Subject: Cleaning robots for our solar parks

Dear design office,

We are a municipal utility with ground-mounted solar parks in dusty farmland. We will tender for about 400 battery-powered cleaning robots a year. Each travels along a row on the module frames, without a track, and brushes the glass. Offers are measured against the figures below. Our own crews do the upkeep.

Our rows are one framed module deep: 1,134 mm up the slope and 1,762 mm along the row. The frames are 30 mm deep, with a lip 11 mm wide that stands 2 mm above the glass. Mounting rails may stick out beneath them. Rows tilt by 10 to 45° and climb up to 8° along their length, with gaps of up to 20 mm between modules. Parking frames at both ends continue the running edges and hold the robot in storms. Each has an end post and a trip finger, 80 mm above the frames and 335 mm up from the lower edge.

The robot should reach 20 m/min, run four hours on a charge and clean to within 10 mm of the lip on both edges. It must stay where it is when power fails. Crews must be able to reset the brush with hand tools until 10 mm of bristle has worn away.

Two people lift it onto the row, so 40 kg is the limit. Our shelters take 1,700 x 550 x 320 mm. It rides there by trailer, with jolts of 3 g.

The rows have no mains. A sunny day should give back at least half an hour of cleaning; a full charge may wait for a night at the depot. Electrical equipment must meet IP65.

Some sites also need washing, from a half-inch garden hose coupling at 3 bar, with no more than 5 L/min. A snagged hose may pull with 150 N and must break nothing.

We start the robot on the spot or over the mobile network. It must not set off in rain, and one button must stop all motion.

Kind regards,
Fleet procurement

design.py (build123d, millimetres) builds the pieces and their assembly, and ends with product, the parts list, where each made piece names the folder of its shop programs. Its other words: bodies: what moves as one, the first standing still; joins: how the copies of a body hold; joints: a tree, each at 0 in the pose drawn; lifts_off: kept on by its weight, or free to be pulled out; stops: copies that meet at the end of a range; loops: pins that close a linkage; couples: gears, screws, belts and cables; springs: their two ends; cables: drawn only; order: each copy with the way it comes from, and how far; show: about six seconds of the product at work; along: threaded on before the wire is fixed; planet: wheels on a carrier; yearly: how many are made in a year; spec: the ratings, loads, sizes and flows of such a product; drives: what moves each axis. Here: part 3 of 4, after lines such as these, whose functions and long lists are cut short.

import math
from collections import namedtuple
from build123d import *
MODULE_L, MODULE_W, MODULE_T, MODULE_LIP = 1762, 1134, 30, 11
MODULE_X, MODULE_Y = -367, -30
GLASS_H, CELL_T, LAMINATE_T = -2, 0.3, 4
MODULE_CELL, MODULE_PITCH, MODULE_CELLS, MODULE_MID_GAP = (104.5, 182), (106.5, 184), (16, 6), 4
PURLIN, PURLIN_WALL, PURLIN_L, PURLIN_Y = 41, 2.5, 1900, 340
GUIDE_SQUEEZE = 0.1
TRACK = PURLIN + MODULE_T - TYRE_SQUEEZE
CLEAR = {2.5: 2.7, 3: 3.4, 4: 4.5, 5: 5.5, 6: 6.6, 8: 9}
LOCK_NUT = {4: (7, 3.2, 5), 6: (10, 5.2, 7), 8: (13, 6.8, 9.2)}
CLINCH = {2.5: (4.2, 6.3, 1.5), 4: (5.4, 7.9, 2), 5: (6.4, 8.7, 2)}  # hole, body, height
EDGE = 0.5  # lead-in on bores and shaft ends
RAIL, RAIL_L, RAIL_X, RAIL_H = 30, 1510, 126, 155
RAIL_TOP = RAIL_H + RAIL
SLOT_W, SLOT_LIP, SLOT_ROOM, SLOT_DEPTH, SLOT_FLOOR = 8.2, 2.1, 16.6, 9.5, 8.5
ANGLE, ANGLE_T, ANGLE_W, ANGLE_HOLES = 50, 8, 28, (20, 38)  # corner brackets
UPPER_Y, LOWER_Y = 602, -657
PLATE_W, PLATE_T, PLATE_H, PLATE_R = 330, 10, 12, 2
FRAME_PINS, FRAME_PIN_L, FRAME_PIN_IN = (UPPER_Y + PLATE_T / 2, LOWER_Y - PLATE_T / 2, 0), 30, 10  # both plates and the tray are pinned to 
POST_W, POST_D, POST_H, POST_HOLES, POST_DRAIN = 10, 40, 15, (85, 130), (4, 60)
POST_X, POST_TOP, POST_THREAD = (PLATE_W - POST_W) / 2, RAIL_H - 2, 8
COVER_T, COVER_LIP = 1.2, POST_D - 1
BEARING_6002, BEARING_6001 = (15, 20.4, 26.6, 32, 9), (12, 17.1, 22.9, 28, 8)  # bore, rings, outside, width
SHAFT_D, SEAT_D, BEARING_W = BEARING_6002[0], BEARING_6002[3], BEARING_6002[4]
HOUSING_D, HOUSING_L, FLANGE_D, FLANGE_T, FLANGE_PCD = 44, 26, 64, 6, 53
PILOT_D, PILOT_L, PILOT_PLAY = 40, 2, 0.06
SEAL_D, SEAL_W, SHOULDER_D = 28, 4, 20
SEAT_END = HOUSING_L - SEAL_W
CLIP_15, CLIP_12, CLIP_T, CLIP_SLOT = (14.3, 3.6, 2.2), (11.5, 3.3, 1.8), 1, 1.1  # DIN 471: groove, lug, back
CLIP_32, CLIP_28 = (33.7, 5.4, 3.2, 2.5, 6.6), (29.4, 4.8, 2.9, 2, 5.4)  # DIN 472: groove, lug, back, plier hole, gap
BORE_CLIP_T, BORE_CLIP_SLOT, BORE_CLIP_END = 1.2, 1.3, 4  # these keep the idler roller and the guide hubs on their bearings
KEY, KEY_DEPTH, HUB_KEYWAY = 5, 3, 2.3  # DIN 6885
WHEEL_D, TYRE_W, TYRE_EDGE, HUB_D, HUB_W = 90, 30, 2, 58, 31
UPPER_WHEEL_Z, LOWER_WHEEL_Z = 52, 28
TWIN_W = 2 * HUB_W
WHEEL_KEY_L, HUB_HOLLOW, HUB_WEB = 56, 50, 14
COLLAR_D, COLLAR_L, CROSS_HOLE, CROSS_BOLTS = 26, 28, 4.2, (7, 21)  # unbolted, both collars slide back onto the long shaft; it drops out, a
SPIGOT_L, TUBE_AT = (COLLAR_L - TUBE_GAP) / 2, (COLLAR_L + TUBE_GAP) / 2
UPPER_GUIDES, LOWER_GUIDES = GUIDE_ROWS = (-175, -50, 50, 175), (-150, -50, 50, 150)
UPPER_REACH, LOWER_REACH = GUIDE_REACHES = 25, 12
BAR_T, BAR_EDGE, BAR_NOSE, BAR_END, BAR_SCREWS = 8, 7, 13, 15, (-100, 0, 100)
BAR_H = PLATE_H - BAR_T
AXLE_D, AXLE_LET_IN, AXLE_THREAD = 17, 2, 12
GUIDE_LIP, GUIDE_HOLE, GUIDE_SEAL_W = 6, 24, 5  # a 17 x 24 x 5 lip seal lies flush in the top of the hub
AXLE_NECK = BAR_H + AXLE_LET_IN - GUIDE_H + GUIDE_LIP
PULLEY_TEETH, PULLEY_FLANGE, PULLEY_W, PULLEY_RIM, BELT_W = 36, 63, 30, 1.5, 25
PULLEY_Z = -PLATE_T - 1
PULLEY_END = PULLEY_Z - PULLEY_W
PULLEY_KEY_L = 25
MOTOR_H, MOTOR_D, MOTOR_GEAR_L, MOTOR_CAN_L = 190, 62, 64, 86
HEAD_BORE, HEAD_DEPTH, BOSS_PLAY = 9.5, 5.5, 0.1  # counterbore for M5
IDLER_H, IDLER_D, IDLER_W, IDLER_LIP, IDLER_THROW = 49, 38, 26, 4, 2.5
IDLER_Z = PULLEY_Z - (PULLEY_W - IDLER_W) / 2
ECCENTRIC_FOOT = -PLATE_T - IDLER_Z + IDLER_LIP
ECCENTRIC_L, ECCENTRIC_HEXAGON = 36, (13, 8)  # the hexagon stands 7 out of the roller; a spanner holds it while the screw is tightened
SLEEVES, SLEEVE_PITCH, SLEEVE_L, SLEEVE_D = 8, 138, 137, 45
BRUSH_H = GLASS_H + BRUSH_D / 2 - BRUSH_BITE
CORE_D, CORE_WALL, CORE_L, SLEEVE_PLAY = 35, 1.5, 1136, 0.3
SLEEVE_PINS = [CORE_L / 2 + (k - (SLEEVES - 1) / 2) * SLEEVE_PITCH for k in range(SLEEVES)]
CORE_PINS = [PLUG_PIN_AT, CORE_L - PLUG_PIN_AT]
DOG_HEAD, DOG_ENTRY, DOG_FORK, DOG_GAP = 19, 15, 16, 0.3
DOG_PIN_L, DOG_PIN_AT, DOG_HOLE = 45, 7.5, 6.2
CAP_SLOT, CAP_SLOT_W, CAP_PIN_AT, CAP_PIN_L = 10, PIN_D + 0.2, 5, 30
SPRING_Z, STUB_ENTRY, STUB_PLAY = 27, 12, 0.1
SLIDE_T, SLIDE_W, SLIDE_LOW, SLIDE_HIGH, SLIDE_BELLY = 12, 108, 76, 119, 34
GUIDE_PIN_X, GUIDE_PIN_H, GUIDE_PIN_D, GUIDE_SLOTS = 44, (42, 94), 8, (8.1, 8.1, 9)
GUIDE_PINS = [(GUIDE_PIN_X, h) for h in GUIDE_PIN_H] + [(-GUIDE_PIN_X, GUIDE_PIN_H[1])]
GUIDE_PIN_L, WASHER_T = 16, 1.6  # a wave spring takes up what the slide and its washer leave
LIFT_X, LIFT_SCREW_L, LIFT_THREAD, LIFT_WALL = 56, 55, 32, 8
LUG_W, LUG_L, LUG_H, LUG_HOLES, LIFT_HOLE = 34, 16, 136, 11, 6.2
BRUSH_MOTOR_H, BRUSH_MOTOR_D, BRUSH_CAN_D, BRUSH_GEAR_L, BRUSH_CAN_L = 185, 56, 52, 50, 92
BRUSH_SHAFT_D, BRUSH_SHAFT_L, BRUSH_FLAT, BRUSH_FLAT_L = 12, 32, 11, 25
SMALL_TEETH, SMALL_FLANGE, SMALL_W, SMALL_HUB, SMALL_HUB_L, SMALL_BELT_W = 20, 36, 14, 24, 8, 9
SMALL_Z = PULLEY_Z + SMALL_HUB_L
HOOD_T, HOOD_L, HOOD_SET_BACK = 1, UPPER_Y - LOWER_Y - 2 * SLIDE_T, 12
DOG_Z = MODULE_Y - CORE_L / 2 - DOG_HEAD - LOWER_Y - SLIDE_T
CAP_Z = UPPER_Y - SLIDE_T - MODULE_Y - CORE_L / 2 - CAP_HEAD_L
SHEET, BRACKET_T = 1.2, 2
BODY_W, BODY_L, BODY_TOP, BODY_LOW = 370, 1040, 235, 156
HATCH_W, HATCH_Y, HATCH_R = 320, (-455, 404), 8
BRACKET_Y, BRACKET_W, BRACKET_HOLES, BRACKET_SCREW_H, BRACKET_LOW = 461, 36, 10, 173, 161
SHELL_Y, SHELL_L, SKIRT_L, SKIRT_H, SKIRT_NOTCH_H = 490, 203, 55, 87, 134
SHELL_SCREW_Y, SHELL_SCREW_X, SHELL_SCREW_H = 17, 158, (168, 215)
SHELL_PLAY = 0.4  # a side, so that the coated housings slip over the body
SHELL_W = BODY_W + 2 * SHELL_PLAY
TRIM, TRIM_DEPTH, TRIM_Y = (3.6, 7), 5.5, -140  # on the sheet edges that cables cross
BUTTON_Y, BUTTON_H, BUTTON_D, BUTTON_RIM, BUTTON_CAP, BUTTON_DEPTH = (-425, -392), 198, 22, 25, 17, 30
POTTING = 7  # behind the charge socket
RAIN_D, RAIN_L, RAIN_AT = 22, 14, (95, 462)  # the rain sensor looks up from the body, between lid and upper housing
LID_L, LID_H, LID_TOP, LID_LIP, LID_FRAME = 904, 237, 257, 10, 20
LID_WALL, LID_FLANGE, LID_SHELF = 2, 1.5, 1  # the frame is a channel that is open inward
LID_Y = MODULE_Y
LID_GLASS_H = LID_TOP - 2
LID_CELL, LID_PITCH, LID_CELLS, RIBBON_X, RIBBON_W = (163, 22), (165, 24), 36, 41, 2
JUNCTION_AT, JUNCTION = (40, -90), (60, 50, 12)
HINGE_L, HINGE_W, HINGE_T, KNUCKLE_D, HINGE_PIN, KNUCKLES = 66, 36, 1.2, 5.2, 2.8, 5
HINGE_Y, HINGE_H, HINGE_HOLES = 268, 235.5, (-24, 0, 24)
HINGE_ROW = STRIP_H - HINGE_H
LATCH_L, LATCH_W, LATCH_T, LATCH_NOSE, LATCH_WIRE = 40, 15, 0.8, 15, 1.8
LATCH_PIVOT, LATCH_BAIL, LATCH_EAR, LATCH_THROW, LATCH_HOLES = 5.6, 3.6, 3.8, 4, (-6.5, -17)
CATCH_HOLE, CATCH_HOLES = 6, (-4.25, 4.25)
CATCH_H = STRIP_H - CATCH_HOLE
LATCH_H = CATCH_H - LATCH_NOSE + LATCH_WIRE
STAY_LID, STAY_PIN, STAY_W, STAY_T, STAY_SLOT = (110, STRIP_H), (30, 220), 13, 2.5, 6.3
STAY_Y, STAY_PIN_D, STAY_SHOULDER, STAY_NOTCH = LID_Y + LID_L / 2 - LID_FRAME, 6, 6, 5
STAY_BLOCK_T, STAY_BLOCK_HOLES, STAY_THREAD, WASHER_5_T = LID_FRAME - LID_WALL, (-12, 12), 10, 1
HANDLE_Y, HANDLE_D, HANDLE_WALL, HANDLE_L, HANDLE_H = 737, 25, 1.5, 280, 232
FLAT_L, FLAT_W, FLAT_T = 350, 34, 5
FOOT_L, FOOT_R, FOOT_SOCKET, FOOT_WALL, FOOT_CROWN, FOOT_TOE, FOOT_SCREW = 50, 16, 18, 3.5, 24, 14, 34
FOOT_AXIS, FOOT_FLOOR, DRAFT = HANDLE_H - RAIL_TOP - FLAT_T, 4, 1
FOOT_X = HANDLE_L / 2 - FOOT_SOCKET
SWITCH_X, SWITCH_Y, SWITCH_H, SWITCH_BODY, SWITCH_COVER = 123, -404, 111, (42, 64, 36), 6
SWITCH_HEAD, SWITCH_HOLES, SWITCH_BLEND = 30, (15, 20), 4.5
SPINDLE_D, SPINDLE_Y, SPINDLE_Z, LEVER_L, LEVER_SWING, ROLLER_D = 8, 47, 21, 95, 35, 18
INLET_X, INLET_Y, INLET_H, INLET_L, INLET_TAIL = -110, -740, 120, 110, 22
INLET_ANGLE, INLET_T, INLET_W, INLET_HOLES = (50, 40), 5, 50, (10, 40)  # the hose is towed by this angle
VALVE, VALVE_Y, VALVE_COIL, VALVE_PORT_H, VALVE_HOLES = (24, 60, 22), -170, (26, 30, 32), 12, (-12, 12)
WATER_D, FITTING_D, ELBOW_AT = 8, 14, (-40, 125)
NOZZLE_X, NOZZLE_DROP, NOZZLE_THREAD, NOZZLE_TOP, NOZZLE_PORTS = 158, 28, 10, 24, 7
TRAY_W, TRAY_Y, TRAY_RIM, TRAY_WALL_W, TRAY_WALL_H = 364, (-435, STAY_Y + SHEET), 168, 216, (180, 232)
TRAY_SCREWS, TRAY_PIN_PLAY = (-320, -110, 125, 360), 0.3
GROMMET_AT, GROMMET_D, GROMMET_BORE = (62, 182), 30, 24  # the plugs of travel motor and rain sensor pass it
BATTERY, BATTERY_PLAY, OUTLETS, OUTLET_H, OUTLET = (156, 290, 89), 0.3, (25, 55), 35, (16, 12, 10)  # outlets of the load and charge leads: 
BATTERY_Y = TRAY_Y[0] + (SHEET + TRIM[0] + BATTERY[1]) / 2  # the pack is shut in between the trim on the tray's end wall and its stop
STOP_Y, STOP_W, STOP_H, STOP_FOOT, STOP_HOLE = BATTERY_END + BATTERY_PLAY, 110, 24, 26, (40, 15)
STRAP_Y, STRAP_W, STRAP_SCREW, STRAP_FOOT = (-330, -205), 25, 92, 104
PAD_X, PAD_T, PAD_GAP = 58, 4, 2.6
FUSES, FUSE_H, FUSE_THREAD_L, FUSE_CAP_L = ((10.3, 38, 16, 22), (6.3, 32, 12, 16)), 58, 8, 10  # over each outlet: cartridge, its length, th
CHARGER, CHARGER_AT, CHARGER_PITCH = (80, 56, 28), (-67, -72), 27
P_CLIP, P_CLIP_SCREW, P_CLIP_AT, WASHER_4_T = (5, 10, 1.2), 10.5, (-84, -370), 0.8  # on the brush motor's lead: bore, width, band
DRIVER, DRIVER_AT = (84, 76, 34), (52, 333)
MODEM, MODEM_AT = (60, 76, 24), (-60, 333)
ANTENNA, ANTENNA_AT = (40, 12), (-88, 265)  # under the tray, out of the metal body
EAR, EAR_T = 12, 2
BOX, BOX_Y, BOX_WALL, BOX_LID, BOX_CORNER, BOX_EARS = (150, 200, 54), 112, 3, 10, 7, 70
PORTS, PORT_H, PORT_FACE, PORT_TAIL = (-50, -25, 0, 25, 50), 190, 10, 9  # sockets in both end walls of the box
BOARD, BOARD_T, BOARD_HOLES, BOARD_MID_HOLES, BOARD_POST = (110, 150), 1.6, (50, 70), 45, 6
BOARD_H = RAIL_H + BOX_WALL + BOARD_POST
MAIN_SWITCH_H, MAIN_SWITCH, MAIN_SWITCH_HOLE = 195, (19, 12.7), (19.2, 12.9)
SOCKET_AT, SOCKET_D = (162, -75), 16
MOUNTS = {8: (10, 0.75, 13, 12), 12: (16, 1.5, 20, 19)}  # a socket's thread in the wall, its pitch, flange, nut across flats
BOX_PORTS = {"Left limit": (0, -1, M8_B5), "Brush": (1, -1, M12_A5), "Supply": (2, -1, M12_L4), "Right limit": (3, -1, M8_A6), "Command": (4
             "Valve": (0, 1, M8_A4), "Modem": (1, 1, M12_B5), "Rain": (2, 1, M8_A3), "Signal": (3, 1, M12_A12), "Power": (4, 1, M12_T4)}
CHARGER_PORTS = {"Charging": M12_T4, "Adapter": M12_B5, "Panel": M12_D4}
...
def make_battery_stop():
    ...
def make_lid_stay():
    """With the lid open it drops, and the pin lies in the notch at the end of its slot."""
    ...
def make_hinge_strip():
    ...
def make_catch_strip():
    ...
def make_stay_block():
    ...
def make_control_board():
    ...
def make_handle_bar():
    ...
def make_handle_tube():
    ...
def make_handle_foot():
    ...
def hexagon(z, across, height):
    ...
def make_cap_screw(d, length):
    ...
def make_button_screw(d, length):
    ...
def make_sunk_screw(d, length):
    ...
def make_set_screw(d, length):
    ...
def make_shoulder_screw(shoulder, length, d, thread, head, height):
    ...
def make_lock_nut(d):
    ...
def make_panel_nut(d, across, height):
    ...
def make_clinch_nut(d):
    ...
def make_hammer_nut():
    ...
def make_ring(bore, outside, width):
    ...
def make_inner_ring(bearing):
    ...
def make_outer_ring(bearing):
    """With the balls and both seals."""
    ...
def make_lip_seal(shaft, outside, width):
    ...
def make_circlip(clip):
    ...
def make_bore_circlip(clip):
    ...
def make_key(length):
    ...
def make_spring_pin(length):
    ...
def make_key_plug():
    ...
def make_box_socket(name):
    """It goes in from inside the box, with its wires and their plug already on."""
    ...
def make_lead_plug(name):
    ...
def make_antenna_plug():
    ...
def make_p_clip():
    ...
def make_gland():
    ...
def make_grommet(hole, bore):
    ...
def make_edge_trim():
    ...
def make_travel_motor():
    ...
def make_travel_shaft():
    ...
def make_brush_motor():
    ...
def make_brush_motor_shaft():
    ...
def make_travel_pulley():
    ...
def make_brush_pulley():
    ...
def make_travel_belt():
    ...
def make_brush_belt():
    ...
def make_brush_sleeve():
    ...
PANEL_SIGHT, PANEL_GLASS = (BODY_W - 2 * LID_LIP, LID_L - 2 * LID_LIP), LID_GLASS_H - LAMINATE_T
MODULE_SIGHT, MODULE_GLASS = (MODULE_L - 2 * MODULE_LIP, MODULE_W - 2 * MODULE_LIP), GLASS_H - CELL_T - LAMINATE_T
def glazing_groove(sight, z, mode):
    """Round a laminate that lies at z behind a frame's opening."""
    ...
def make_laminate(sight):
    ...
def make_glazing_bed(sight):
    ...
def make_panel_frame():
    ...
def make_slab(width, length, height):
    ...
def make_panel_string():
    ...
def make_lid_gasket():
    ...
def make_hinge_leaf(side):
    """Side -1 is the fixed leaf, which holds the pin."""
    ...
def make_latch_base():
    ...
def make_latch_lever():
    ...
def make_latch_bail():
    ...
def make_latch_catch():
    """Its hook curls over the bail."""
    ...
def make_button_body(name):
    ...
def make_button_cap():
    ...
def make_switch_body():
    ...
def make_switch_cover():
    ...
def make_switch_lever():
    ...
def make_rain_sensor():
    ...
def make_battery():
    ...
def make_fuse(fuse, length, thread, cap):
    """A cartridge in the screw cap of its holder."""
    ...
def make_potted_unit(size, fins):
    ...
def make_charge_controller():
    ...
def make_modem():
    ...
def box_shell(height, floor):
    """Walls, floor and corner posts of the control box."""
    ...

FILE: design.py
def make_control_box():
    wide, long, high = BOX
    with BuildPart() as box:
        box_shell(high, BOX_WALL)
        with GridLocations(0, 2 * BOX_EARS, 1, 2):
            Box(wide + 2 * EAR, 2 * EAR, EAR_T, align=ON)
        with Locations(*BOARD_SCREWS):
            Cylinder(3.5, BOX_WALL + BOARD_POST, align=ON)
        holes(Plane.XY, [(x, y - BOX_Y) for x, y in BOX_SCREWS], CLEAR[4])
        holes(Plane.XY.offset(BOX_WALL + BOARD_POST), BOARD_SCREWS, 3, BOARD_POST)
        holes(Plane.XY.offset(high), LID_SCREWS, 4, 10)
        for k, end, coding in BOX_PORTS.values():
            holes(Plane((PORTS[k], end * long / 2, PORT_H - RAIL_H), z_dir=Y * end), [(0, 0)], MOUNTS[coding.thread][0], BOX_WALL)
        with Locations((wide / 2, 0, MAIN_SWITCH_H - RAIL_H)):
            Box(2 * BOX_WALL, *MAIN_SWITCH_HOLE, mode=Mode.SUBTRACT)
    return box.part


def make_box_lid():
    with BuildPart() as lid:
        box_shell(BOX_LID, 0)
        holes(Plane.XY, LID_SCREWS, CLEAR[4])
    return lid.part


def make_main_switch():
    with BuildPart() as switch:
        Box(*MAIN_SWITCH, 14, align=UNDER)
        with BuildSketch(Plane.XZ):
            Polygon(*[(side * (MAIN_SWITCH[0] / 2 + out), -BOX_WALL - down) for side, out, down in ((1, 0.5, 0.05), (-1, 0.5, 0.05), (-1, 0, 6), (1, 0, 6))], align=None)  # barbs
        extrude(amount=3, both=True)
        with Locations(*[(side * (MAIN_SWITCH[0] / 2 - 1.3), 0) for side in SIDES]):
            Box(1, MAIN_SWITCH[1], 12.5, align=UNDER, mode=Mode.SUBTRACT)
        Box(21, 15, 2, align=ON)
        with BuildSketch(Plane.XZ):
            Polygon((-8.3, 2), (8.3, 2), (8.3, 5), (-8.3, 3), align=None)
        extrude(amount=5, both=True)
        with Locations(*[(side * 3.5, 0, -14) for side in SIDES]):
            Box(0.8, 4.8, 6, align=UNDER)
    return switch.part


def make_charge_socket():
    with BuildPart() as socket:
        revolve(half_section([(0, -5), (SOCKET_D, -5), (SOCKET_D, -2.5), (19, -2.5), (19, 0), (SOCKET_D, 0), (SOCKET_D, 11.5), (13.2, 11.5), (13.2, 0), (0, 0)]), Axis.Z)
        with Locations(*[(side * 3.8, 0) for side in SIDES]):
            Cylinder(1, 8, align=ON)
        with Locations((0, 0, -5)):
            Cone(5, SOCKET_D / 2, POTTING, align=UNDER)  # the terminals are potted
    return socket.part


def make_socket_cap():
    with BuildPart() as cap:
        revolve(half_section([(SOCKET_D - 0.5, 4.5), (19, 4.5), (19, 13), (0, 13), (0, 11.5), (SOCKET_D - 0.5, 11.5)]), Axis.Z)
    return cap.part


def make_antenna():
    across, height = ANTENNA
    with BuildPart() as antenna:
        revolve(half_section([(0, -height), (FITTING_D, -height), (FITTING_D, 0), (across, 0), (across, height - 3), (across - 6, height), (0, height)]), Axis.Z)
    return antenna.part


# Water fittings


def make_water_inlet():
    with BuildPart() as inlet:
        revolve(half_section([(0, -INLET_TAIL), (FITTING_D, -INLET_TAIL), (FITTING_D, 0), (16, 0), (16, INLET_L), (0, INLET_L)]), Axis.Z)
        hexagon(0, 19, 8)
        Hole(WATER_D / 2)
    return inlet.part


def make_hose_coupling():
    with BuildPart() as coupling:
        revolve(half_section([(16, 0), (28, 0), (33, 4), (33, 26), (26, 34), (20, 48), (WATER_D, 48), (WATER_D, 20), (16, 20)]), Axis.Z)
    return coupling.part


def make_water_elbow():
    with BuildPart() as elbow:
        Cylinder(FITTING_D / 2, 34)
        with Locations((0, 0, -SHEET)):
            Cylinder(9, 3, align=UNDER)
        with Locations(Plane((0, 0, -12), z_dir=Y)):
            Cylinder(6.5, 20, align=ON)
            Cylinder(WATER_D / 2, 20, align=ON, mode=Mode.SUBTRACT)
        holes(Plane.XY.offset(17), [(0, 0)], WATER_D, 29)
    return elbow.part


def make_water_valve():
    with BuildPart() as valve:
        Box(*VALVE, align=ON)
        with BuildSketch(Plane.XY.offset(VALVE[2])):
            RectangleRounded(*VALVE_COIL[:2], 4)
        extrude(amount=VALVE_COIL[2])
        for end in SIDES:
            holes(Plane((0, end * VALVE[1] / 2, VALVE_PORT_H), z_dir=Y * end), [(0, 0)], WATER_D, 14)
        holes(Plane.XZ, [(0, VALVE_PORT_H)], WATER_D / 2)  # the seat; its diaphragm is left out
        holes(Plane.XY.offset(8), [(0, y) for y in VALVE_HOLES], 4, 8)
    return valve.part


def make_plug(d, head, length):
    with BuildPart() as plug:
        revolve(half_section([(0, -length), (d, -length), (d, 0), (head, 0), (head - 1, 1.2), (0, 1.2)]), Axis.Z)
    return plug.part

def make_nozzle():
    """Its push-in head has two ports, so that the tube can run on to the next."""
    with BuildPart() as nozzle:
        revolve(half_section([(0, -NOZZLE_DROP), (7, -NOZZLE_DROP), (NOZZLE_THREAD, 3 - NOZZLE_DROP), (NOZZLE_THREAD, 0), (0, 0)]), Axis.Z)
        with BuildSketch():
            SlotCenterToCenter(2 * NOZZLE_PORTS, FITTING_D, rotation=90)
        extrude(amount=NOZZLE_TOP)
        holes(Plane.XY.offset(NOZZLE_TOP), [(0, side * NOZZLE_PORTS) for side in SIDES], WATER_D, NOZZLE_TOP - 4)
        with Locations(Plane((0, 0, 6), z_dir=Y)):
            Cylinder(1.5, 2 * NOZZLE_PORTS, mode=Mode.SUBTRACT)
        holes(Plane.XY.offset(6), [(0, 0)], 2, NOZZLE_DROP + 6)
        with Locations((0, 0, -NOZZLE_DROP)):
            Box(1.2, NOZZLE_THREAD, 3, mode=Mode.SUBTRACT)  # the slit, and so the fan, lies along the beam
    return nozzle.part


# The module that is cleaned, and its purlins


def make_module_frame():
    with BuildPart() as frame:
        Box(MODULE_L, MODULE_W, MODULE_T, align=UNDER)
        glazing_groove(MODULE_SIGHT, MODULE_GLASS, Mode.SUBTRACT)
        Box(MODULE_L - 4 * MODULE_LIP, MODULE_W - 4 * MODULE_LIP, MODULE_T, align=UNDER, mode=Mode.SUBTRACT)
    return frame.part


def make_module_string():
    half = MODULE_CELLS[0] // 2
    with BuildSketch() as cell:
        Rectangle(*MODULE_CELL)
        chamfer(cell.vertices(), 5)
    with BuildPart() as string:
        with BuildSketch():
            with Locations(*[(side * ((k + 0.5) * MODULE_PITCH[0] + MODULE_MID_GAP / 2), 0) for side in SIDES for k in range(half)]):
                add(cell.sketch)
            Rectangle((MODULE_CELLS[0] - 1) * MODULE_PITCH[0], 1)
        extrude(amount=CELL_T)
    return string.part


def make_purlin():
    side, floor = (PURLIN - PURLIN_WALL) / 2, PURLIN_WALL / 2
    channel = [(-11, PURLIN - floor), (-side, PURLIN - floor), (-side, floor), (side, floor), (side, PURLIN - floor), (11, PURLIN - floor)]
    with BuildPart() as purlin:
        extrude(bent_section(Plane.YZ, channel, PURLIN_WALL), amount=PURLIN_L / 2, both=True)
    return purlin.part


# Places


def at(origin, z_dir=Z, x_dir=None):
    return Location(Plane(origin, x_dir=x_dir, z_dir=z_dir))


BEAM = Pos(0, 0, TRACK)
UPPER, LOWER = ENDS = at((0, UPPER_Y, TRACK), -Y, X), at((0, LOWER_Y, TRACK), Y, -X)
INBOARD = (-Y, Y)
FLIP, TURNS = Rot(180, 0, 0), (Rot(0, 0, 0), Rot(0, 0, 180))
WHEEL_SEATS = [end * Pos(way * x, h) for end, way in zip(ENDS, SIDES) for x, h in WHEEL_AXES]  # upper right and left, lower right and left
IDLE_SEAT, DOG_SEAT = [end * Pos(0, BRUSH_H, SLIDE_T) for end in ENDS]
SEATS = WHEEL_SEATS + [IDLE_SEAT, DOG_SEAT]
MOTOR_SEAT, BRUSH_MOTOR_SEAT = UPPER * Pos(0, MOTOR_H), LOWER * Pos(0, BRUSH_MOTOR_H, SLIDE_T)
PULLEY_SEATS = WHEEL_SEATS[:2] + [MOTOR_SEAT]
SMALL_SEATS = [LOWER * Pos(0, h, SMALL_Z - SMALL_HUB_L - SMALL_W) for h in (BRUSH_H, BRUSH_MOTOR_H)]
IDLER_SEAT = UPPER * Pos(0, IDLER_H, -PLATE_T)
BEARING_SEATS = [seat * Pos(0, 0, z) for seat in SEATS for z in (SEAT_END - BEARING_W, -PILOT_L)]
BEARING_SEATS += [IDLER_SEAT * Pos(0, 0, -ECCENTRIC_FOOT - k * BEARING_W) for k in (1, 2)]
BARS = [BEAM * Pos(0, y, BAR_H) * TURNS[1] for y in (UPPER_Y + PLATE_T / 2, LOWER_Y - PLATE_T / 2)]
GUIDES = [bar * Pos(x, reach, AXLE_LET_IN) for bar, row, reach in zip(BARS, GUIDE_ROWS, GUIDE_REACHES) for x in row]
GUIDE_BEARINGS = [guide * Pos(0, 0, -AXLE_NECK - k * BEARING_6001[4]) for guide in GUIDES for k in (1, 2)]
TWINS = [seat * Pos(0, 0, (UPPER_WHEEL_Z, LOWER_WHEEL_Z)[k // 2]) for k, seat in enumerate(WHEEL_SEATS)]
WHEELS = [twin * half for twin in TWINS for half in (Pos(), Pos(0, 0, TWIN_W) * FLIP)]
COLLARS = [twin * Pos(0, 0, TWIN_W) for twin in TWINS]
GUIDE_WHEELS = [guide * Pos(0, 0, GUIDE_LIP + EDGE - AXLE_NECK - HUB_W) for guide in GUIDES]
GUARD_SEAT = LOWER * Pos(0, 0, -PLATE_T) * Rot(0, 180, 0)
CORE_SEAT = DOG_SEAT * Pos(0, 0, DOG_Z + DOG_HEAD)
DOG_PIN = DOG_SEAT * Pos(0, 0, DOG_Z + DOG_PIN_AT)
LIFT_SEATS = [end * Pos(LIFT_X, LUG_H, SLIDE_T / 2) for end in ENDS]
ANGLE_NUTS = [(side * RAIL_X, y + inboard.Y * reach) for y, inboard in zip((UPPER_Y, LOWER_Y), INBOARD) for side in SIDES for reach in ANGLE_HOLES]
TRAY_NUTS = [(side * RAIL_X, y) for side in SIDES for y in TRAY_SCREWS]
BRACKET_NUTS, HANDLE_NUTS = [[(side * RAIL_X, end * y) for end in SIDES for side in SIDES] for y in (BRACKET_Y, HANDLE_Y)]
INLET_NUTS = [(-RAIL_X, z - RAIL_L / 2) for z in INLET_HOLES]
BOX_SEAT = BEAM * Pos(0, BOX_Y, RAIL_H)
BATTERY_SEAT, MODEM_SEAT = BEAM * Pos(0, BATTERY_Y, RAIL_H), BEAM * Pos(*MODEM_AT, RAIL_H)
CHARGER_SEAT, RAIN_SEAT = BEAM * Pos(*CHARGER_AT, RAIL_H) * Rot(0, 0, 90), BEAM * Pos(*RAIN_AT, BODY_TOP)
MOTOR_GLAND = BRUSH_MOTOR_SEAT * FLIP * GLAND_SEAT.location
PORT_SEATS = {name: at((PORTS[k], BOX_Y + end * (BOX[1] / 2 - BOX_WALL), TRACK + PORT_H), Y * end, Z) for name, (k, end, _) in BOX_PORTS.items()}
SMALL_PORTS, LARGE_PORTS = [[name for name in BOX_PORTS if CODINGS[name].thread == thread] for thread in MOUNTS]
SWITCHES = [at((side * SWITCH_X, SWITCH_Y, TRACK + SWITCH_H), X * side, Z * -side) for side in SIDES]
SPINDLES = [BEAM * Pos(side * (SWITCH_X + SPINDLE_Z), SWITCH_Y + SPINDLE_Y, SWITCH_H) for side in SIDES]
BUTTONS = [at((BODY_W / 2, y, TRACK + BUTTON_H), X, Y) for y in BUTTON_Y]
UNIT_SEATS = {**dict.fromkeys(CHARGER_PORTS, CHARGER_SEAT), "Travel": MOTOR_SEAT * FLIP, "Stop": BUTTONS[0], "Start": BUTTONS[1], "Sensor": RAIN_SEAT}
PLUG_SEATS = {**{name: seat * Pos(0, 0, PORT_FACE) for name, seat in PORT_SEATS.items()}, **{name: seat * RECEPTACLES[name].location for name, seat in UNIT_SEATS.items()}}
HINGES = [at((BODY_W / 2, LID_Y + end * HINGE_Y, TRACK + HINGE_H), X, Z) for end in SIDES]
LATCH, CATCH = [at((-BODY_W / 2, LID_Y, TRACK + h), -X, Z) for h in (LATCH_H, CATCH_H)]
STAY_EYE, STAY_POST = [at((x, STAY_Y, TRACK + h), -Y, X) for x, h in (STAY_LID, STAY_PIN)]
STAY_WAY = Vector(stay_reach(0).X, 0, stay_reach(0).Y).normalized()
SHELL_TOP_SEATS = [at((side * SHELL_SCREW_X, y, TRACK + BODY_TOP)) for y in SHELL_SCREWS_Y for side in SIDES]
SHELL_SIDE_SEATS = [at((side * BODY_W / 2, y, TRACK + h), X * side) for side in SIDES for y in SHELL_SCREWS_Y for h in SHELL_SCREW_H]
HANDLES = [BEAM * Pos(0, end * HANDLE_Y, RAIL_TOP) for end in SIDES]
FEET = [handle * turn * Pos(FOOT_X, 0, FLAT_T) for handle in HANDLES for turn in TURNS]
INLET = at((INLET_X, INLET_Y, TRACK + INLET_H), -X)
ELBOW = at((ELBOW_AT[0], -SHELL_Y - SHELL_L, TRACK + ELBOW_AT[1]), -Y, X)
NOZZLES = [BEAM * Pos(side * NOZZLE_X, LID_Y, RAIL_H) for side in SIDES]
SOCKET = BEAM * Pos(*SOCKET_AT, RAIL_H) * FLIP
LID, MODULE = BEAM * Pos(0, LID_Y), Pos(MODULE_X, MODULE_Y + GUIDE_SQUEEZE, PURLIN + MODULE_T)

if __name__ == "__main__":
    cap = {size: make_cap_screw(*size) for size in ((4, 35), (5, 12), (5, 14), (5, 20), (5, 55), (6, 16), (6, 18), (6, DOG_PIN_L), (6, LIFT_SCREW_L), (8, 16), (8, 25))}
    button = {size: make_button_screw(*size) for size in ((2.5, 5), (2.5, 8), (3, 6), (4, 8), (4, 10), (4, 16), (5, 10), (6, 8), (6, 12), (6, 16), (6, 45))}
    lock_nut, clinch = {d: make_lock_nut(d) for d in LOCK_NUT}, {d: make_clinch_nut(d) for d in CLINCH}
    rail, corner_bracket, hammer_nut, case_post = make_rail(), make_corner_bracket(), make_hammer_nut(), make_case_post()
    housing, spacer, seal, clip_15, clip_12 = make_bearing_housing(), make_bearing_spacer(), make_lip_seal(SHOULDER_D, SEAL_D, SEAL_W), make_circlip(CLIP_15), make_circlip(CLIP_12)
    clip_32, clip_28 = make_bore_circlip(CLIP_32), make_bore_circlip(CLIP_28)
    inner_6002, outer_6002, inner_6001, outer_6001 = [make(size) for size in (BEARING_6002, BEARING_6001) for make in (make_inner_ring, make_outer_ring)]
    drive_stub, idle_stub, wheel_hub, guide_hub, tyre, guide_tyre, axle = make_drive_stub(), make_idle_stub(), make_wheel_hub(), make_guide_hub(), make_tyre(), make_guide_tyre(), make_guide_axle()
    wheel_key, pulley_key, long_shaft, collar = make_key(WHEEL_KEY_L), make_key(PULLEY_KEY_L), make_long_shaft(), make_shaft_collar()
    pulley, pulley_spacer, small_pulley, set_screw = make_travel_pulley(), make_pulley_spacer(), make_brush_pulley(), make_set_screw(5, 5)
    sleeve, lug, guide_pin = make_brush_sleeve(), make_screw_lug(), make_shoulder_screw(GUIDE_PIN_D, GUIDE_PIN_L, 6, 11, 13, 5.5)
    body_bracket, hanger, strap = make_body_bracket(), make_switch_hanger(), make_battery_strap()
    pad, gland, nozzle = make_slab(STRAP_W, STRAP_W, PAD_T), make_gland(), make_nozzle()
    switch_body, switch_cover, switch_lever, roller = make_switch_body(), make_switch_cover(), make_switch_lever(), make_ring(6, ROLLER_D, 9)
    button_cap, button_nut = make_button_cap(), make_panel_nut(BUTTON_D, 25, 3)
    nozzle_nut, fitting_nut = make_panel_nut(NOZZLE_THREAD, 14, 3), make_panel_nut(FITTING_D, 17, 2.5)
    panel_string, ribbon = make_panel_string(), make_slab(RIBBON_W / 2, (LID_CELLS - 1) * LID_PITCH[1] + LID_CELL[1], 0.2)
    fixed_leaf, lid_leaf, stay_screw = make_hinge_leaf(-1), make_hinge_leaf(1), make_shoulder_screw(STAY_PIN_D, STAY_SHOULDER, 5, 8, 10, 4.5)
    washer_6, washer_8, sleeve_pin, trim, housing_corner = make_ring(6.4, 12, WASHER_T), make_ring(8.4, 16, WASHER_T), make_spring_pin(SLEEVE_D), make_edge_trim(), make_housing_corner()
    wave_spring = make_ring(8.4, 16, GUIDE_PIN_L - SLIDE_T - WASHER_T - 0.1)
    handle_bar, handle_tube, foot, sunk_screw = make_handle_bar(), make_handle_tube(), make_handle_foot(), make_sunk_screw(6, 12)
    module_string, purlin = make_module_string(), make_purlin()
    inner_spacer, guide_seal, frame_pin = make_inner_spacer(), make_lip_seal(AXLE_D - PILOT_PLAY, GUIDE_HOLE, GUIDE_SEAL_W), make_spring_pin(FRAME_PIN_L)
    washer_5, plug_pin, key_plug = make_ring(5.3, 10, WASHER_5_T), make_spring_pin(CORE_D), make_key_plug()
    small_nut, large_nut = [make_panel_nut(thread, across, 3) for thread, _, _, across in MOUNTS.values()]

    assembly = Compound(children=[
        *[Pos(MODULE_X, MODULE_Y + side * PURLIN_Y) * purlin for side in SIDES],  # Purlin
        MODULE * make_module_frame(),  # Module frame-1
        MODULE * Pos(0, 0, MODULE_GLASS) * make_glazing_bed(MODULE_SIGHT),  # Module edge seal-1
        MODULE * Pos(0, 0, MODULE_GLASS) * make_laminate(MODULE_SIGHT),  # Module laminate-1
        *[MODULE * Pos(0, (k - (MODULE_CELLS[1] - 1) / 2) * MODULE_PITCH[1], GLASS_H - CELL_T) * module_string for k in range(MODULE_CELLS[1])],  # Module cells

        UPPER * make_gear_plate(),  # Gear plate-1
        LOWER * make_end_plate(),  # End plate-1
        *[seat * housing for seat in SEATS],  # Bearing housing
        *[seat * Pos(x, y, FLANGE_T) * cap[5, 14] for seat in SEATS for x, y in FLANGE_SCREWS],  # Housing screw
        *[seat * inner_6002 for seat in BEARING_SEATS],  # Inner ring 6002
        *[seat * outer_6002 for seat in BEARING_SEATS],  # Outer ring 6002
        *[seat * Pos(0, 0, BEARING_W - PILOT_L) * spacer for seat in SEATS],  # Bearing spacer
        *[seat * Pos(0, 0, BEARING_W - PILOT_L) * inner_spacer for seat in SEATS],  # Inner spacer
        *[seat * Pos(0, 0, SEAT_END) * seal for seat in SEATS],  # Lip seal
        *[seat * drive_stub for seat in WHEEL_SEATS[:2]],  # Drive stub
        *[seat * idle_stub for seat in WHEEL_SEATS[2:]],  # Idle stub
        *[seat * Pos(0, 0, -PILOT_L - CLIP_T) * clip_15 for seat in SEATS[2:]],  # Stub circlip
        *[twin * at((SHAFT_D / 2 - KEY_DEPTH, 0, HUB_W), X, Z) * wheel_key for twin in TWINS],  # Wheel key
        *[place * wheel_hub for place in WHEELS],  # Wheel hub
        *[place * tyre for place in WHEELS],  # Tyre
        *[place * collar for place in COLLARS],  # Shaft collar
        *[place * Pos(0, 0, TUBE_AT) * long_shaft for place in COLLARS[:2]],  # Long shaft
        *[place * at((COLLAR_D / 2, 0, z), X) * cap[4, 35] for place in COLLARS for z in CROSS_BOLTS],  # Cross bolt
        *[place * at((-COLLAR_D / 2, 0, z), -X) * lock_nut[4] for place in COLLARS for z in CROSS_BOLTS],  # Cross bolt nut

        BARS[0] * make_upper_guide_bar(),  # Upper guide bar-1
        BARS[1] * make_lower_guide_bar(),  # Lower guide bar-1
        *[bar * Pos(x, 0) * FLIP * cap[6, 18] for bar in BARS for x in BAR_SCREWS],  # Guide bar screw
        *[guide * axle for guide in GUIDES],  # Guide axle
        *[guide * Pos(0, 0, BAR_T - AXLE_LET_IN) * cap[8, 16] for guide in GUIDES],  # Axle screw
        *[place * guide_hub for place in GUIDE_WHEELS],  # Guide hub
        *[place * guide_tyre for place in GUIDE_WHEELS],  # Guide tyre
        *[place * Pos(0, 0, HUB_W - GUIDE_SEAL_W) * guide_seal for place in GUIDE_WHEELS],  # Guide seal
        *[seat * inner_6001 for seat in GUIDE_BEARINGS],  # Inner ring 6001
        *[seat * outer_6001 for seat in GUIDE_BEARINGS],  # Outer ring 6001
        *[seat * Pos(0, 0, -CLIP_T) * clip_12 for seat in GUIDE_BEARINGS[1::2]],  # Axle circlip
        *[seat * Pos(0, 0, -BORE_CLIP_T) * clip_28 for seat in GUIDE_BEARINGS[1::2]],  # Hub circlip

        MOTOR_SEAT * FLIP * make_travel_motor(),  # Travel motor-1
        MOTOR_SEAT * make_travel_shaft(),  # Travel motor shaft-1
        *[UPPER * Pos(x, h, HEAD_DEPTH - PLATE_T) * FLIP * cap[5, 12] for x, h in MOTOR_SCREWS],  # Travel motor screw
        *[seat * Pos(0, 0, PULLEY_Z) * pulley_spacer for seat in WHEEL_SEATS[:2]],  # Pulley spacer
        *[seat * at((SHAFT_D / 2 - KEY_DEPTH, 0, PULLEY_Z - PULLEY_W / 2), X, Z) * pulley_key for seat in PULLEY_SEATS],  # Pulley key
        *[seat * Pos(0, 0, PULLEY_END) * pulley for seat in PULLEY_SEATS],  # Travel pulley
        *[seat * Pos(0, 0, PULLEY_END - CLIP_T) * clip_15 for seat in PULLEY_SEATS],  # Pulley circlip
        UPPER * Pos(0, 0, PULLEY_Z - PULLEY_W / 2) * make_travel_belt(),  # Travel belt-1
        IDLER_SEAT * make_eccentric(),  # Eccentric-1
        UPPER * Pos(0, IDLER_H, IDLER_Z - IDLER_W) * make_idler_roller(),  # Idler roller-1
        BEARING_SEATS[-1] * Pos(0, 0, -CLIP_T) * clip_15,  # Idler circlip-1
        BEARING_SEATS[-1] * Pos(0, 0, -BORE_CLIP_T) * clip_32,  # Roller circlip-1
        IDLER_SEAT * Pos(IDLER_THROW, 0, -ECCENTRIC_L) * FLIP * button[6, 45],  # Idler screw-1
        *[UPPER * Pos(side * POST_X, 0, -PLATE_T - POST_D / 2) * case_post for side in SIDES],  # Case post
        UPPER * Pos(0, 0, -PLATE_T - POST_D - COVER_T) * make_case_cover(),  # Case cover-1
        *[UPPER * Pos(x, h, -PLATE_T - POST_D - COVER_T) * FLIP * cap[5, 55] for x, h in POST_SCREWS],  # Case screw
        UPPER * Pos(0, 0, -PLATE_T - POST_D / 2) * make_case_roof(),  # Case roof-1
        *[UPPER * at((side * POST_X, POST_TOP + SHEET, -PLATE_T - POST_D / 2), Y) * button[4, 8] for side in SIDES],  # Case roof screw

        UPPER * make_idle_slide(),  # Idle slide-1
        LOWER * make_drive_slide(),  # Drive slide-1
        *[end * Pos(x, h) * guide_pin for end in ENDS for x, h in GUIDE_PINS],  # Slide screw
        *[end * Pos(x, h, SLIDE_T) * washer_8 for end in ENDS for x, h in GUIDE_PINS],  # Slide washer
        *[end * Pos(x, h, SLIDE_T + WASHER_T + 0.1) * wave_spring for end in ENDS for x, h in GUIDE_PINS],  # Wave spring
        *[end * Pos(LIFT_X, LUG_H + LUG_L / 2) * lug for end in ENDS],  # Screw lug
        *[end * Pos(x, h, SLIDE_T) * cap[5, 20] for end in ENDS for x, h in LUG_SCREWS],  # Lug screw
        *[seat * at((0, LUG_L, 0), Y) * cap[6, LIFT_SCREW_L] for seat in LIFT_SEATS],  # Lift screw
        *[seat * at((0, -0.1, 0), -Y, X) * lock_nut[6] for seat in LIFT_SEATS],  # Lift screw nut
        BEAM * Pos(0, (UPPER_Y + LOWER_Y) / 2) * make_hood(),  # Hood-1
        *[end * Pos(x, h, SLIDE_T + HOOD_T) * button[4, 10] for end in ENDS for x, h in HOOD_SCREWS],  # Hood screw
        BRUSH_MOTOR_SEAT * FLIP * make_brush_motor(),  # Brush motor-1
        BRUSH_MOTOR_SEAT * make_brush_motor_shaft(),  # Brush motor shaft-1
        MOTOR_GLAND * gland,  # Motor gland-1
        *[LOWER * Pos(x, h, -WASHER_5_T) * washer_5 for x, h in BRUSH_MOTOR_SCREWS],  # Brush motor washer
        *[LOWER * Pos(x, h, -WASHER_5_T) * FLIP * cap[5, 20] for x, h in BRUSH_MOTOR_SCREWS],  # Brush motor screw
        *[seat * small_pulley for seat in SMALL_SEATS],  # Brush pulley
        *[seat * at((BRUSH_FLAT - BRUSH_SHAFT_D / 2 + 5, 0, SMALL_W + SMALL_HUB_L / 2), X) * set_screw for seat in SMALL_SEATS],  # Set screw
        LOWER * Pos(0, 0, SMALL_Z - SMALL_HUB_L - SMALL_W / 2) * make_brush_belt(),  # Brush belt-1
        GUARD_SEAT * make_belt_guard(),  # Belt guard-1
        *[GUARD_SEAT * Pos(x, h, SHEET) * button[4, 8] for x, h in GUARD_SCREWS],  # Belt guard screw
        DOG_SEAT * make_dog_stub(),  # Dog stub-1
        DOG_PIN * at(X * CORE_D / 2, X) * cap[6, DOG_PIN_L],  # Dog pin-1
        DOG_PIN * at(X * -CORE_D / 2, -X) * lock_nut[6],  # Dog pin nut-1
        DOG_SEAT * Pos(0, 0, DOG_Z) * make_drive_plug(),  # Drive plug-1
        *[CORE_SEAT * at((-CORE_D / 2, 0, z), X, Z) * plug_pin for z in CORE_PINS],  # Plug pin
        CORE_SEAT * make_brush_tube(),  # Brush tube-1
        *[CORE_SEAT * Pos(0, 0, z - SLEEVE_L / 2) * sleeve for z in SLEEVE_PINS],  # Brush sleeve
        *[CORE_SEAT * at((-SLEEVE_D / 2, 0, z), X, Z) * sleeve_pin for z in SLEEVE_PINS],  # Sleeve pin
        IDLE_SEAT * Pos(0, 0, CAP_Z) * make_idle_plug(),  # Idle plug-1
        IDLE_SEAT * make_spring_stub(),  # Spring stub-1
        IDLE_SEAT * at((-CAP_PIN_L / 2, 0, CAP_Z + CAP_PIN_AT), X, Z) * make_spring_pin(CAP_PIN_L),  # Stub pin-1
        IDLE_SEAT * Pos(0, 0, SPRING_Z) * make_brush_spring(),  # Brush spring-1

        *[at((side * RAIL_X, 0, TRACK + RAIL_H + RAIL / 2), Y, X) * rail for side in SIDES],  # Rail
        *[BEAM * Pos(side * RAIL_X, y, RAIL_H - FRAME_PIN_IN) * frame_pin for y in FRAME_PINS for side in SIDES],  # Frame pin
        *[at((x, y, TRACK + RAIL_H + SLOT_LIP), -Z, Y) * hammer_nut for x, y in ANGLE_NUTS + TRAY_NUTS + INLET_NUTS],  # Lower hammer nut
        *[at((x, y, TRACK + RAIL_TOP - SLOT_LIP), Z, Y) * hammer_nut for x, y in BRACKET_NUTS + HANDLE_NUTS],  # Upper hammer nut
        *[end * at((side * RAIL_X, RAIL_H, 0), X, Z) * corner_bracket for end in ENDS for side in SIDES],  # Corner bracket
        *[BEAM * Pos(x, y, RAIL_H - ANGLE_T) * FLIP * cap[6, 16] for x, y in ANGLE_NUTS],  # Corner rail screw
        *[end * Pos(x, h, ANGLE_T) * button[6, 16] for end in ENDS for x, h in ANGLE_SCREWS],  # Corner plate screw
        BEAM * make_tray(),  # Tray-1
        *[BEAM * Pos(x, y, RAIL_H - SHEET) * FLIP * button[6, 8] for x, y in TRAY_NUTS],  # Tray screw
        *[BEAM * Pos(x, y, RAIL_H - SHEET) * FLIP * clinch[4] for x, y in TRAY_TOP_SCREWS],  # Tray clinch nut
        *[BEAM * Pos(x, y, RAIL_H) * clinch[4] for x, y in HANGER_SCREWS],  # Hanger clinch nut
        STAY_POST * Pos(0, 0, -SHEET) * FLIP * clinch[5],  # Stay clinch nut-1
        at((GROMMET_AT[0], STAY_Y, TRACK + GROMMET_AT[1]), -Y) * make_grommet(GROMMET_D, GROMMET_BORE),  # Grommet-1
        at((0, TRAY_Y[0] + SHEET / 2, TRACK + TRAY_WALL_H[0]), Z, Y) * trim,  # Edge trim-1
        at((HATCH_W / 2, TRIM_Y, TRACK + BODY_TOP - SHEET / 2), -X, Z) * trim,  # Edge trim-2

        BATTERY_SEAT * make_battery(),  # Battery-1
        BATTERY_SEAT * FUSE_SEATS[0].location * make_fuse(*FUSES[0]),  # Main fuse-1
        BATTERY_SEAT * FUSE_SEATS[1].location * make_fuse(*FUSES[1]),  # Charge fuse-1
        BEAM * Pos(0, STOP_Y, RAIL_H) * make_battery_stop(),  # Battery stop-1
        *[BEAM * Pos(x, y, RAIL_H + BRACKET_T) * button[4, 8] for x, y in STOP_SCREWS],  # Battery stop screw
        *[BEAM * Pos(0, y, RAIL_H) * strap for y in STRAP_Y],  # Battery strap
        *[BEAM * Pos(side * PAD_X, y, RAIL_H + BATTERY[2] + PAD_GAP - PAD_T) * pad for y in STRAP_Y for side in SIDES],  # Strap pad
        *[BEAM * Pos(x, y, RAIL_H + SHEET) * button[4, 8] for x, y in STRAP_SCREWS],  # Strap screw
        CHARGER_SEAT * make_charge_controller(),  # Charge controller-1
        BEAM * Pos(*DRIVER_AT, RAIL_H) * make_potted_unit(DRIVER, 7),  # Motor driver-1

        MODEM_SEAT * make_modem(),  # Modem-1
        BOX_SEAT * make_control_box(),  # Control box-1
        *[BEAM * Pos(x, y, RAIL_H + EAR_T) * button[4, 8] for x, y in BOX_SCREWS + UNIT_SCREWS],  # Unit screw
        BEAM * Pos(0, BOX_Y, BOARD_H) * make_control_board(),  # Control board-1
        *[BEAM * Pos(x, BOX_Y + y, BOARD_H + BOARD_T) * button[3, 6] for x, y in BOARD_SCREWS],  # Board screw
        BOX_SEAT * Pos(0, 0, BOX[2]) * make_box_lid(),  # Control box lid-1
        *[BOX_SEAT * Pos(x, y, BOX[2] + BOX_LID) * button[4, 16] for x, y in LID_SCREWS],  # Box lid screw
        PORT_SEATS["Left limit"] * make_box_socket("Left limit"),  # Left limit socket-1
        PORT_SEATS["Brush"] * make_box_socket("Brush"),  # Brush socket-1
        PORT_SEATS["Supply"] * make_box_socket("Supply"),  # Supply socket-1
        PORT_SEATS["Right limit"] * make_box_socket("Right limit"),  # Right limit socket-1
        PORT_SEATS["Command"] * make_box_socket("Command"),  # Command socket-1
        PORT_SEATS["Valve"] * make_box_socket("Valve"),  # Valve socket-1
        PORT_SEATS["Modem"] * make_box_socket("Modem"),  # Modem socket-1
        PORT_SEATS["Rain"] * make_box_socket("Rain"),  # Rain socket-1
        PORT_SEATS["Signal"] * make_box_socket("Signal"),  # Signal socket-1
        PORT_SEATS["Power"] * make_box_socket("Power"),  # Power socket-1
        *[PORT_SEATS[name] * Pos(0, 0, BOX_WALL) * large_nut for name in LARGE_PORTS],  # Box socket nut
        *[PORT_SEATS[name] * Pos(0, 0, BOX_WALL) * small_nut for name in SMALL_PORTS],  # Small socket nut
        PLUG_SEATS["Left limit"] * make_lead_plug("Left limit"),  # Left limit plug-1
        PLUG_SEATS["Brush"] * make_lead_plug("Brush"),  # Brush plug-1
        PLUG_SEATS["Supply"] * make_lead_plug("Supply"),  # Supply plug-1
        PLUG_SEATS["Right limit"] * make_lead_plug("Right limit"),  # Right limit plug-1
        PLUG_SEATS["Command"] * make_lead_plug("Command"),  # Command plug-1
        PLUG_SEATS["Valve"] * make_lead_plug("Valve"),  # Valve plug-1
        PLUG_SEATS["Modem"] * make_lead_plug("Modem"),  # Modem plug-1
        PLUG_SEATS["Rain"] * make_lead_plug("Rain"),  # Rain plug-1
        PLUG_SEATS["Signal"] * make_lead_plug("Signal"),  # Signal plug-1
        PLUG_SEATS["Power"] * make_lead_plug("Power"),  # Power plug-1
        PLUG_SEATS["Charging"] * make_lead_plug("Charging"),  # Charging plug-1
        PLUG_SEATS["Adapter"] * make_lead_plug("Adapter"),  # Adapter plug-1
        PLUG_SEATS["Panel"] * make_lead_plug("Panel"),  # Panel plug-1
        PLUG_SEATS["Travel"] * make_lead_plug("Travel"),  # Travel plug-1
        PLUG_SEATS["Stop"] * make_lead_plug("Stop"),  # Stop plug-1
        PLUG_SEATS["Start"] * make_lead_plug("Start"),  # Start plug-1
        PLUG_SEATS["Sensor"] * make_lead_plug("Sensor"),  # Sensor plug-1
        MODEM_SEAT * SMA_SEAT * make_antenna_plug(),  # Antenna plug-1
        BEAM * Pos(*P_CLIP_AT, RAIL_H) * TURNS[1] * make_p_clip(),  # Cable clip-1
        BEAM * Pos(*CLIP_SCREW, RAIL_H + 2 * P_CLIP[2]) * make_ring(4.3, 9, WASHER_4_T),  # Clip washer-1
        BEAM * Pos(*CLIP_SCREW, RAIL_H + 2 * P_CLIP[2] + WASHER_4_T) * button[4, 8],  # Clip screw-1
        at((BOX[0] / 2, BOX_Y, TRACK + MAIN_SWITCH_H), X, Y) * make_main_switch(),  # Main switch-1
        SOCKET * make_charge_socket(),  # Charge socket-1
        SOCKET * Pos(0, 0, SHEET) * make_panel_nut(SOCKET_D, 19, 2.5),  # Socket nut-1
        SOCKET * make_socket_cap(),  # Socket cap-1
        BEAM * Pos(*ANTENNA_AT, RAIL_H - SHEET) * FLIP * make_antenna(),  # Antenna-1
        BEAM * Pos(*ANTENNA_AT, RAIL_H) * fitting_nut,  # Antenna nut-1

        *[BEAM * Pos(0, SWITCH_Y) * turn * hanger for turn in TURNS],  # Switch hanger
        *[BEAM * Pos(x, y, RAIL_H - SHEET - BRACKET_T) * FLIP * button[4, 8] for x, y in HANGER_SCREWS],  # Hanger screw
        *[place * switch_body for place in SWITCHES],  # Limit switch
        *[place * Pos(0, 0, SWITCH_BODY[2]) * switch_cover for place in SWITCHES],  # Limit switch cover
        *[place * switch_lever for place in SPINDLES],  # Feeler lever
        *[place * Pos(0, LEVER_L, -SWITCH_HEAD / 2 - 19) * roller for place in SPINDLES],  # Feeler roller
        *[place * Pos(x, y, -BRACKET_T) * FLIP * button[5, 10] for place in SWITCHES for x, y in SWITCH_SCREWS],  # Limit switch screw
        *[place * at((0, -SWITCH_BODY[1] / 2, SPINDLE_Z), -Y) * gland for place in SWITCHES],  # Switch gland
        *[place * nozzle for place in NOZZLES],  # Nozzle
        *[place * Pos(0, 0, -SHEET) * FLIP * nozzle_nut for place in NOZZLES],  # Nozzle nut
        NOZZLES[0] * Pos(0, -NOZZLE_PORTS, NOZZLE_TOP) * make_plug(WATER_D, 11, 16),  # Port plug-1
        BEAM * Pos(-NOZZLE_X, VALVE_Y, RAIL_H) * make_water_valve(),  # Water valve-1
        *[BEAM * Pos(x, y, RAIL_H - SHEET) * FLIP * button[4, 8] for x, y in VALVE_SCREWS],  # Valve screw

        *[BEAM * Pos(0, end * BRACKET_Y) * turn * body_bracket for end in SIDES for turn in TURNS],  # Body bracket
        *[BEAM * Pos(x, y, RAIL_TOP + BRACKET_T) * button[6, 8] for x, y in BRACKET_NUTS],  # Bracket screw
        *[at((side * (BODY_W / 2 - SHEET - BRACKET_T), y, TRACK + BRACKET_SCREW_H), X * -side) * clinch[5] for side in SIDES for y in BRACKET_SCREWS],  # Bracket clinch nut
        BEAM * make_body(),  # Body-1
        *[at((side * BODY_W / 2, y, TRACK + BRACKET_SCREW_H), X * side) * button[5, 10] for side in SIDES for y in BRACKET_SCREWS],  # Body screw
        *[seat * Pos(0, 0, -SHEET) * FLIP * clinch[4] for seat in SHELL_TOP_SEATS + SHELL_SIDE_SEATS],  # Body clinch nut
        BEAM * Pos(0, SHELL_Y) * make_end_housing(),  # End housing-1
        BEAM * TURNS[1] * Pos(0, SHELL_Y) * make_lower_end_housing(),  # Lower end housing-1
        *[seat * at((0, BODY_TOP + SHEET - LUG_H, 0), Y) * key_plug for seat in LIFT_SEATS],  # Key hole plug
        *[BEAM * turn * Pos(side * SHELL_W / 2, SHELL_Y + SHELL_L - SHEET, SKIRT_H) * Rot(0, 0, 45 - 45 * side) * housing_corner for turn in TURNS for side in SIDES],  # Housing corner
        *[seat * Pos(0, 0, play + SHEET) * button[4, 8] for seats, play in ((SHELL_TOP_SEATS, 0), (SHELL_SIDE_SEATS, SHELL_PLAY)) for seat in seats],  # End housing screw
        BUTTONS[0] * make_button_body("Stop"),  # Stop button-1
        BUTTONS[0] * button_cap,  # Stop button cap-1
        BUTTONS[1] * make_button_body("Start"),  # Start button-1
        BUTTONS[1] * button_cap,  # Start button cap-1
        *[place * Pos(0, 0, -SHEET) * FLIP * button_nut for place in BUTTONS],  # Button nut

        LID * Pos(0, 0, BODY_TOP) * make_lid_gasket(),  # Lid gasket-1
        LID * make_panel_frame(),  # Panel frame-1
        LID * Pos(0, 0, PANEL_GLASS) * make_glazing_bed(PANEL_SIGHT),  # Panel edge seal-1
        LID * Pos(0, 0, PANEL_GLASS) * make_laminate(PANEL_SIGHT),  # Panel laminate-1
        *[LID * Pos(side * LID_PITCH[0] / 2, 0, LID_GLASS_H) * panel_string for side in SIDES],  # Panel cells
        *[LID * Pos(side * LID_PITCH[0] / 2 + way * RIBBON_X, 0, LID_GLASS_H + CELL_T) * ribbon for side in SIDES for way in SIDES],  # Panel ribbon
        BEAM * Pos(*JUNCTION_AT, PANEL_GLASS - JUNCTION[2]) * make_slab(*JUNCTION),  # Junction box-1
        *[place * fixed_leaf for place in HINGES],  # Hinge body leaf
        *[place * lid_leaf for place in HINGES],  # Hinge lid leaf
        *[place * Pos(HINGE_ROW, 0, -LID_WALL) * make_hinge_strip() for place in HINGES],  # Hinge strip
        *[place * Pos(-HINGE_ROW, y, -SHEET) * FLIP * clinch[4] for place in HINGES for y in HINGE_HOLES],  # Hinge clinch nut
        *[place * Pos(row, y, HINGE_T) * button[4, 10] for row in (-HINGE_ROW, HINGE_ROW) for place in HINGES for y in HINGE_HOLES],  # Hinge screw
        LATCH * make_latch_base(),  # Latch base-1
        LATCH * make_latch_lever(),  # Latch lever-1
        LATCH * make_latch_bail(),  # Latch bail-1
        *[LATCH * Pos(x, 0, -SHEET) * FLIP * clinch[2.5] for x in LATCH_HOLES],  # Latch clinch nut
        *[LATCH * Pos(x, 0, LATCH_T) * button[2.5, 5] for x in LATCH_HOLES],  # Latch screw
        CATCH * make_latch_catch(),  # Latch catch-1
        CATCH * Pos(CATCH_HOLE, 0, -LID_WALL) * make_catch_strip(),  # Catch strip-1
        *[CATCH * Pos(CATCH_HOLE, y, LATCH_T) * button[2.5, 8] for y in CATCH_HOLES],  # Catch screw
        STAY_EYE * make_stay_block(),  # Stay block-1
        *[STAY_EYE * Pos(x, 0, -LID_FRAME) * FLIP * button[4, 10] for x in STAY_BLOCK_HOLES],  # Stay block screw
        at(STAY_EYE.position - Y * (WASHER_5_T + WASHER_T), -Y, STAY_WAY) * make_lid_stay(),  # Lid stay-1
        *[place * washer_5 for place in (STAY_EYE, STAY_POST)],  # Shoulder washer
        *[place * Pos(0, 0, WASHER_5_T) * stay_screw for place in (STAY_EYE, STAY_POST)],  # Stay screw
        *[place * Pos(0, 0, WASHER_5_T + z) * washer_6 for z in (0, STAY_SHOULDER - WASHER_T) for place in (STAY_EYE, STAY_POST)],  # Stay washer

        *[place * handle_bar for place in HANDLES],  # Handle bar
        *[BEAM * Pos(x, y, RAIL_TOP + FLAT_T) * sunk_screw for x, y in HANDLE_NUTS],  # Handle bar screw
        *[place * foot for place in FEET],  # Handle foot
        *[at((-HANDLE_L / 2, end * HANDLE_Y, TRACK + HANDLE_H), X) * handle_tube for end in SIDES],  # Handle tube
        *[place * Pos(FOOT_SCREW, 0, FOOT_FLOOR) * washer_8 for place in FEET],  # Foot washer
        *[place * Pos(FOOT_SCREW, 0, FOOT_FLOOR + WASHER_T) * cap[8, 25] for place in FEET],  # Foot screw
        *[place * Pos(FOOT_SCREW, 0, -FLAT_T) * FLIP * lock_nut[8] for place in FEET],  # Foot nut
        at((INLET_X + INLET_T, -RAIL_L / 2, TRACK + RAIL_H), Y, -Z) * make_inlet_bracket(),  # Inlet bracket-1
        *[BEAM * Pos(x, y, RAIL_H - INLET_T) * FLIP * button[6, 12] for x, y in INLET_NUTS],  # Inlet bracket screw
        INLET * make_water_inlet(),  # Water inlet-1
        INLET * Pos(0, 0, INLET_L - 20) * make_hose_coupling(),  # Hose coupling-1
        ELBOW * make_water_elbow(),  # Water elbow-1
        *[place * fitting_nut for place in (INLET * Pos(0, 0, -INLET_T) * FLIP, ELBOW, RAIN_SEAT * Pos(0, 0, -SHEET) * FLIP)],  # Fitting nut
        RAIN_SEAT * make_rain_sensor(),  # Rain sensor-1
    ])


# The product

BRIGHT, BLACK, STEEL = "aluminium", "black anodised", "stainless steel"
PLATE, SHEET_ALLOY, SECTION, BAR_STEEL = "aluminium 6061-T6", "aluminium 5052-H32", "aluminium 6063-T6", "stainless steel 303"
MADE = {
    "Rail": (SECTION, BRIGHT), "Corner bracket": (PLATE, BRIGHT), "Gear plate": (PLATE, BRIGHT), "End plate": (PLATE, BRIGHT),
    "Case roof": (SHEET_ALLOY, BRIGHT), "Belt guard": (SHEET_ALLOY, BLACK), "Housing corner": (SHEET_ALLOY, "#2e2f33 paint"),
    "Case post": (PLATE, BRIGHT), "Case cover": (SHEET_ALLOY, BRIGHT), "Upper guide bar": (PLATE, BRIGHT), "Lower guide bar": (PLATE, BRIGHT),
    "Guide axle": (BAR_STEEL, STEEL), "Hinge strip": (PLATE, BRIGHT), "Catch strip": (PLATE, BRIGHT), "Stay block": (PLATE, BRIGHT),
    "Bearing housing": (PLATE, BLACK), "Bearing spacer": (PLATE, BRIGHT), "Inner spacer": (BAR_STEEL, STEEL), "Pulley spacer": (BAR_STEEL, STEEL),
    "Drive stub": (BAR_STEEL, STEEL), "Idle stub": (BAR_STEEL, STEEL), "Long shaft": ("stainless steel 304", STEEL), "Shaft collar": (PLATE, BLACK),
    "Wheel hub": (PLATE, BLACK), "Guide hub": (PLATE, BLACK), "Tyre": ("rubber NR", "#e3b416 rubber"), "Guide tyre": ("rubber NR", "#e3b416 rubber"),
    "Idler roller": (PLATE, BRIGHT), "Eccentric": (BAR_STEEL, STEEL),
    "Screw lug": (PLATE, BRIGHT), "Hood": (SHEET_ALLOY, "#1c1c1e paint"),
    "Brush tube": (SECTION, BRIGHT), "Drive plug": (PLATE, BRIGHT), "Idle plug": (PLATE, BRIGHT),
    "Dog stub": (BAR_STEEL, STEEL), "Spring stub": (BAR_STEEL, STEEL), "Brush spring": ("stainless steel 304", STEEL),
    "Body": (SHEET_ALLOY, BRIGHT), "End housing": (SHEET_ALLOY, "#2e2f33 paint"), "Lower end housing": (SHEET_ALLOY, "#2e2f33 paint"),
    "Tray": (SHEET_ALLOY, BRIGHT), "Body bracket": (SHEET_ALLOY, BRIGHT), "Battery stop": (SHEET_ALLOY, BRIGHT),
    "Switch hanger": (SHEET_ALLOY, BRIGHT), "Inlet bracket": (PLATE, BRIGHT), "Battery strap": (SHEET_ALLOY, BRIGHT), "Lid stay": ("stainless steel 304", STEEL),
    "Handle bar": (SHEET_ALLOY, BRIGHT), "Handle tube": (SECTION, BRIGHT), "Handle foot": ("PA6-GF30", "black plastic"), "Control board": ("FR4", "green plastic"),
}
STAINLESS = {"material": "stainless steel 304", "finish": STEEL}
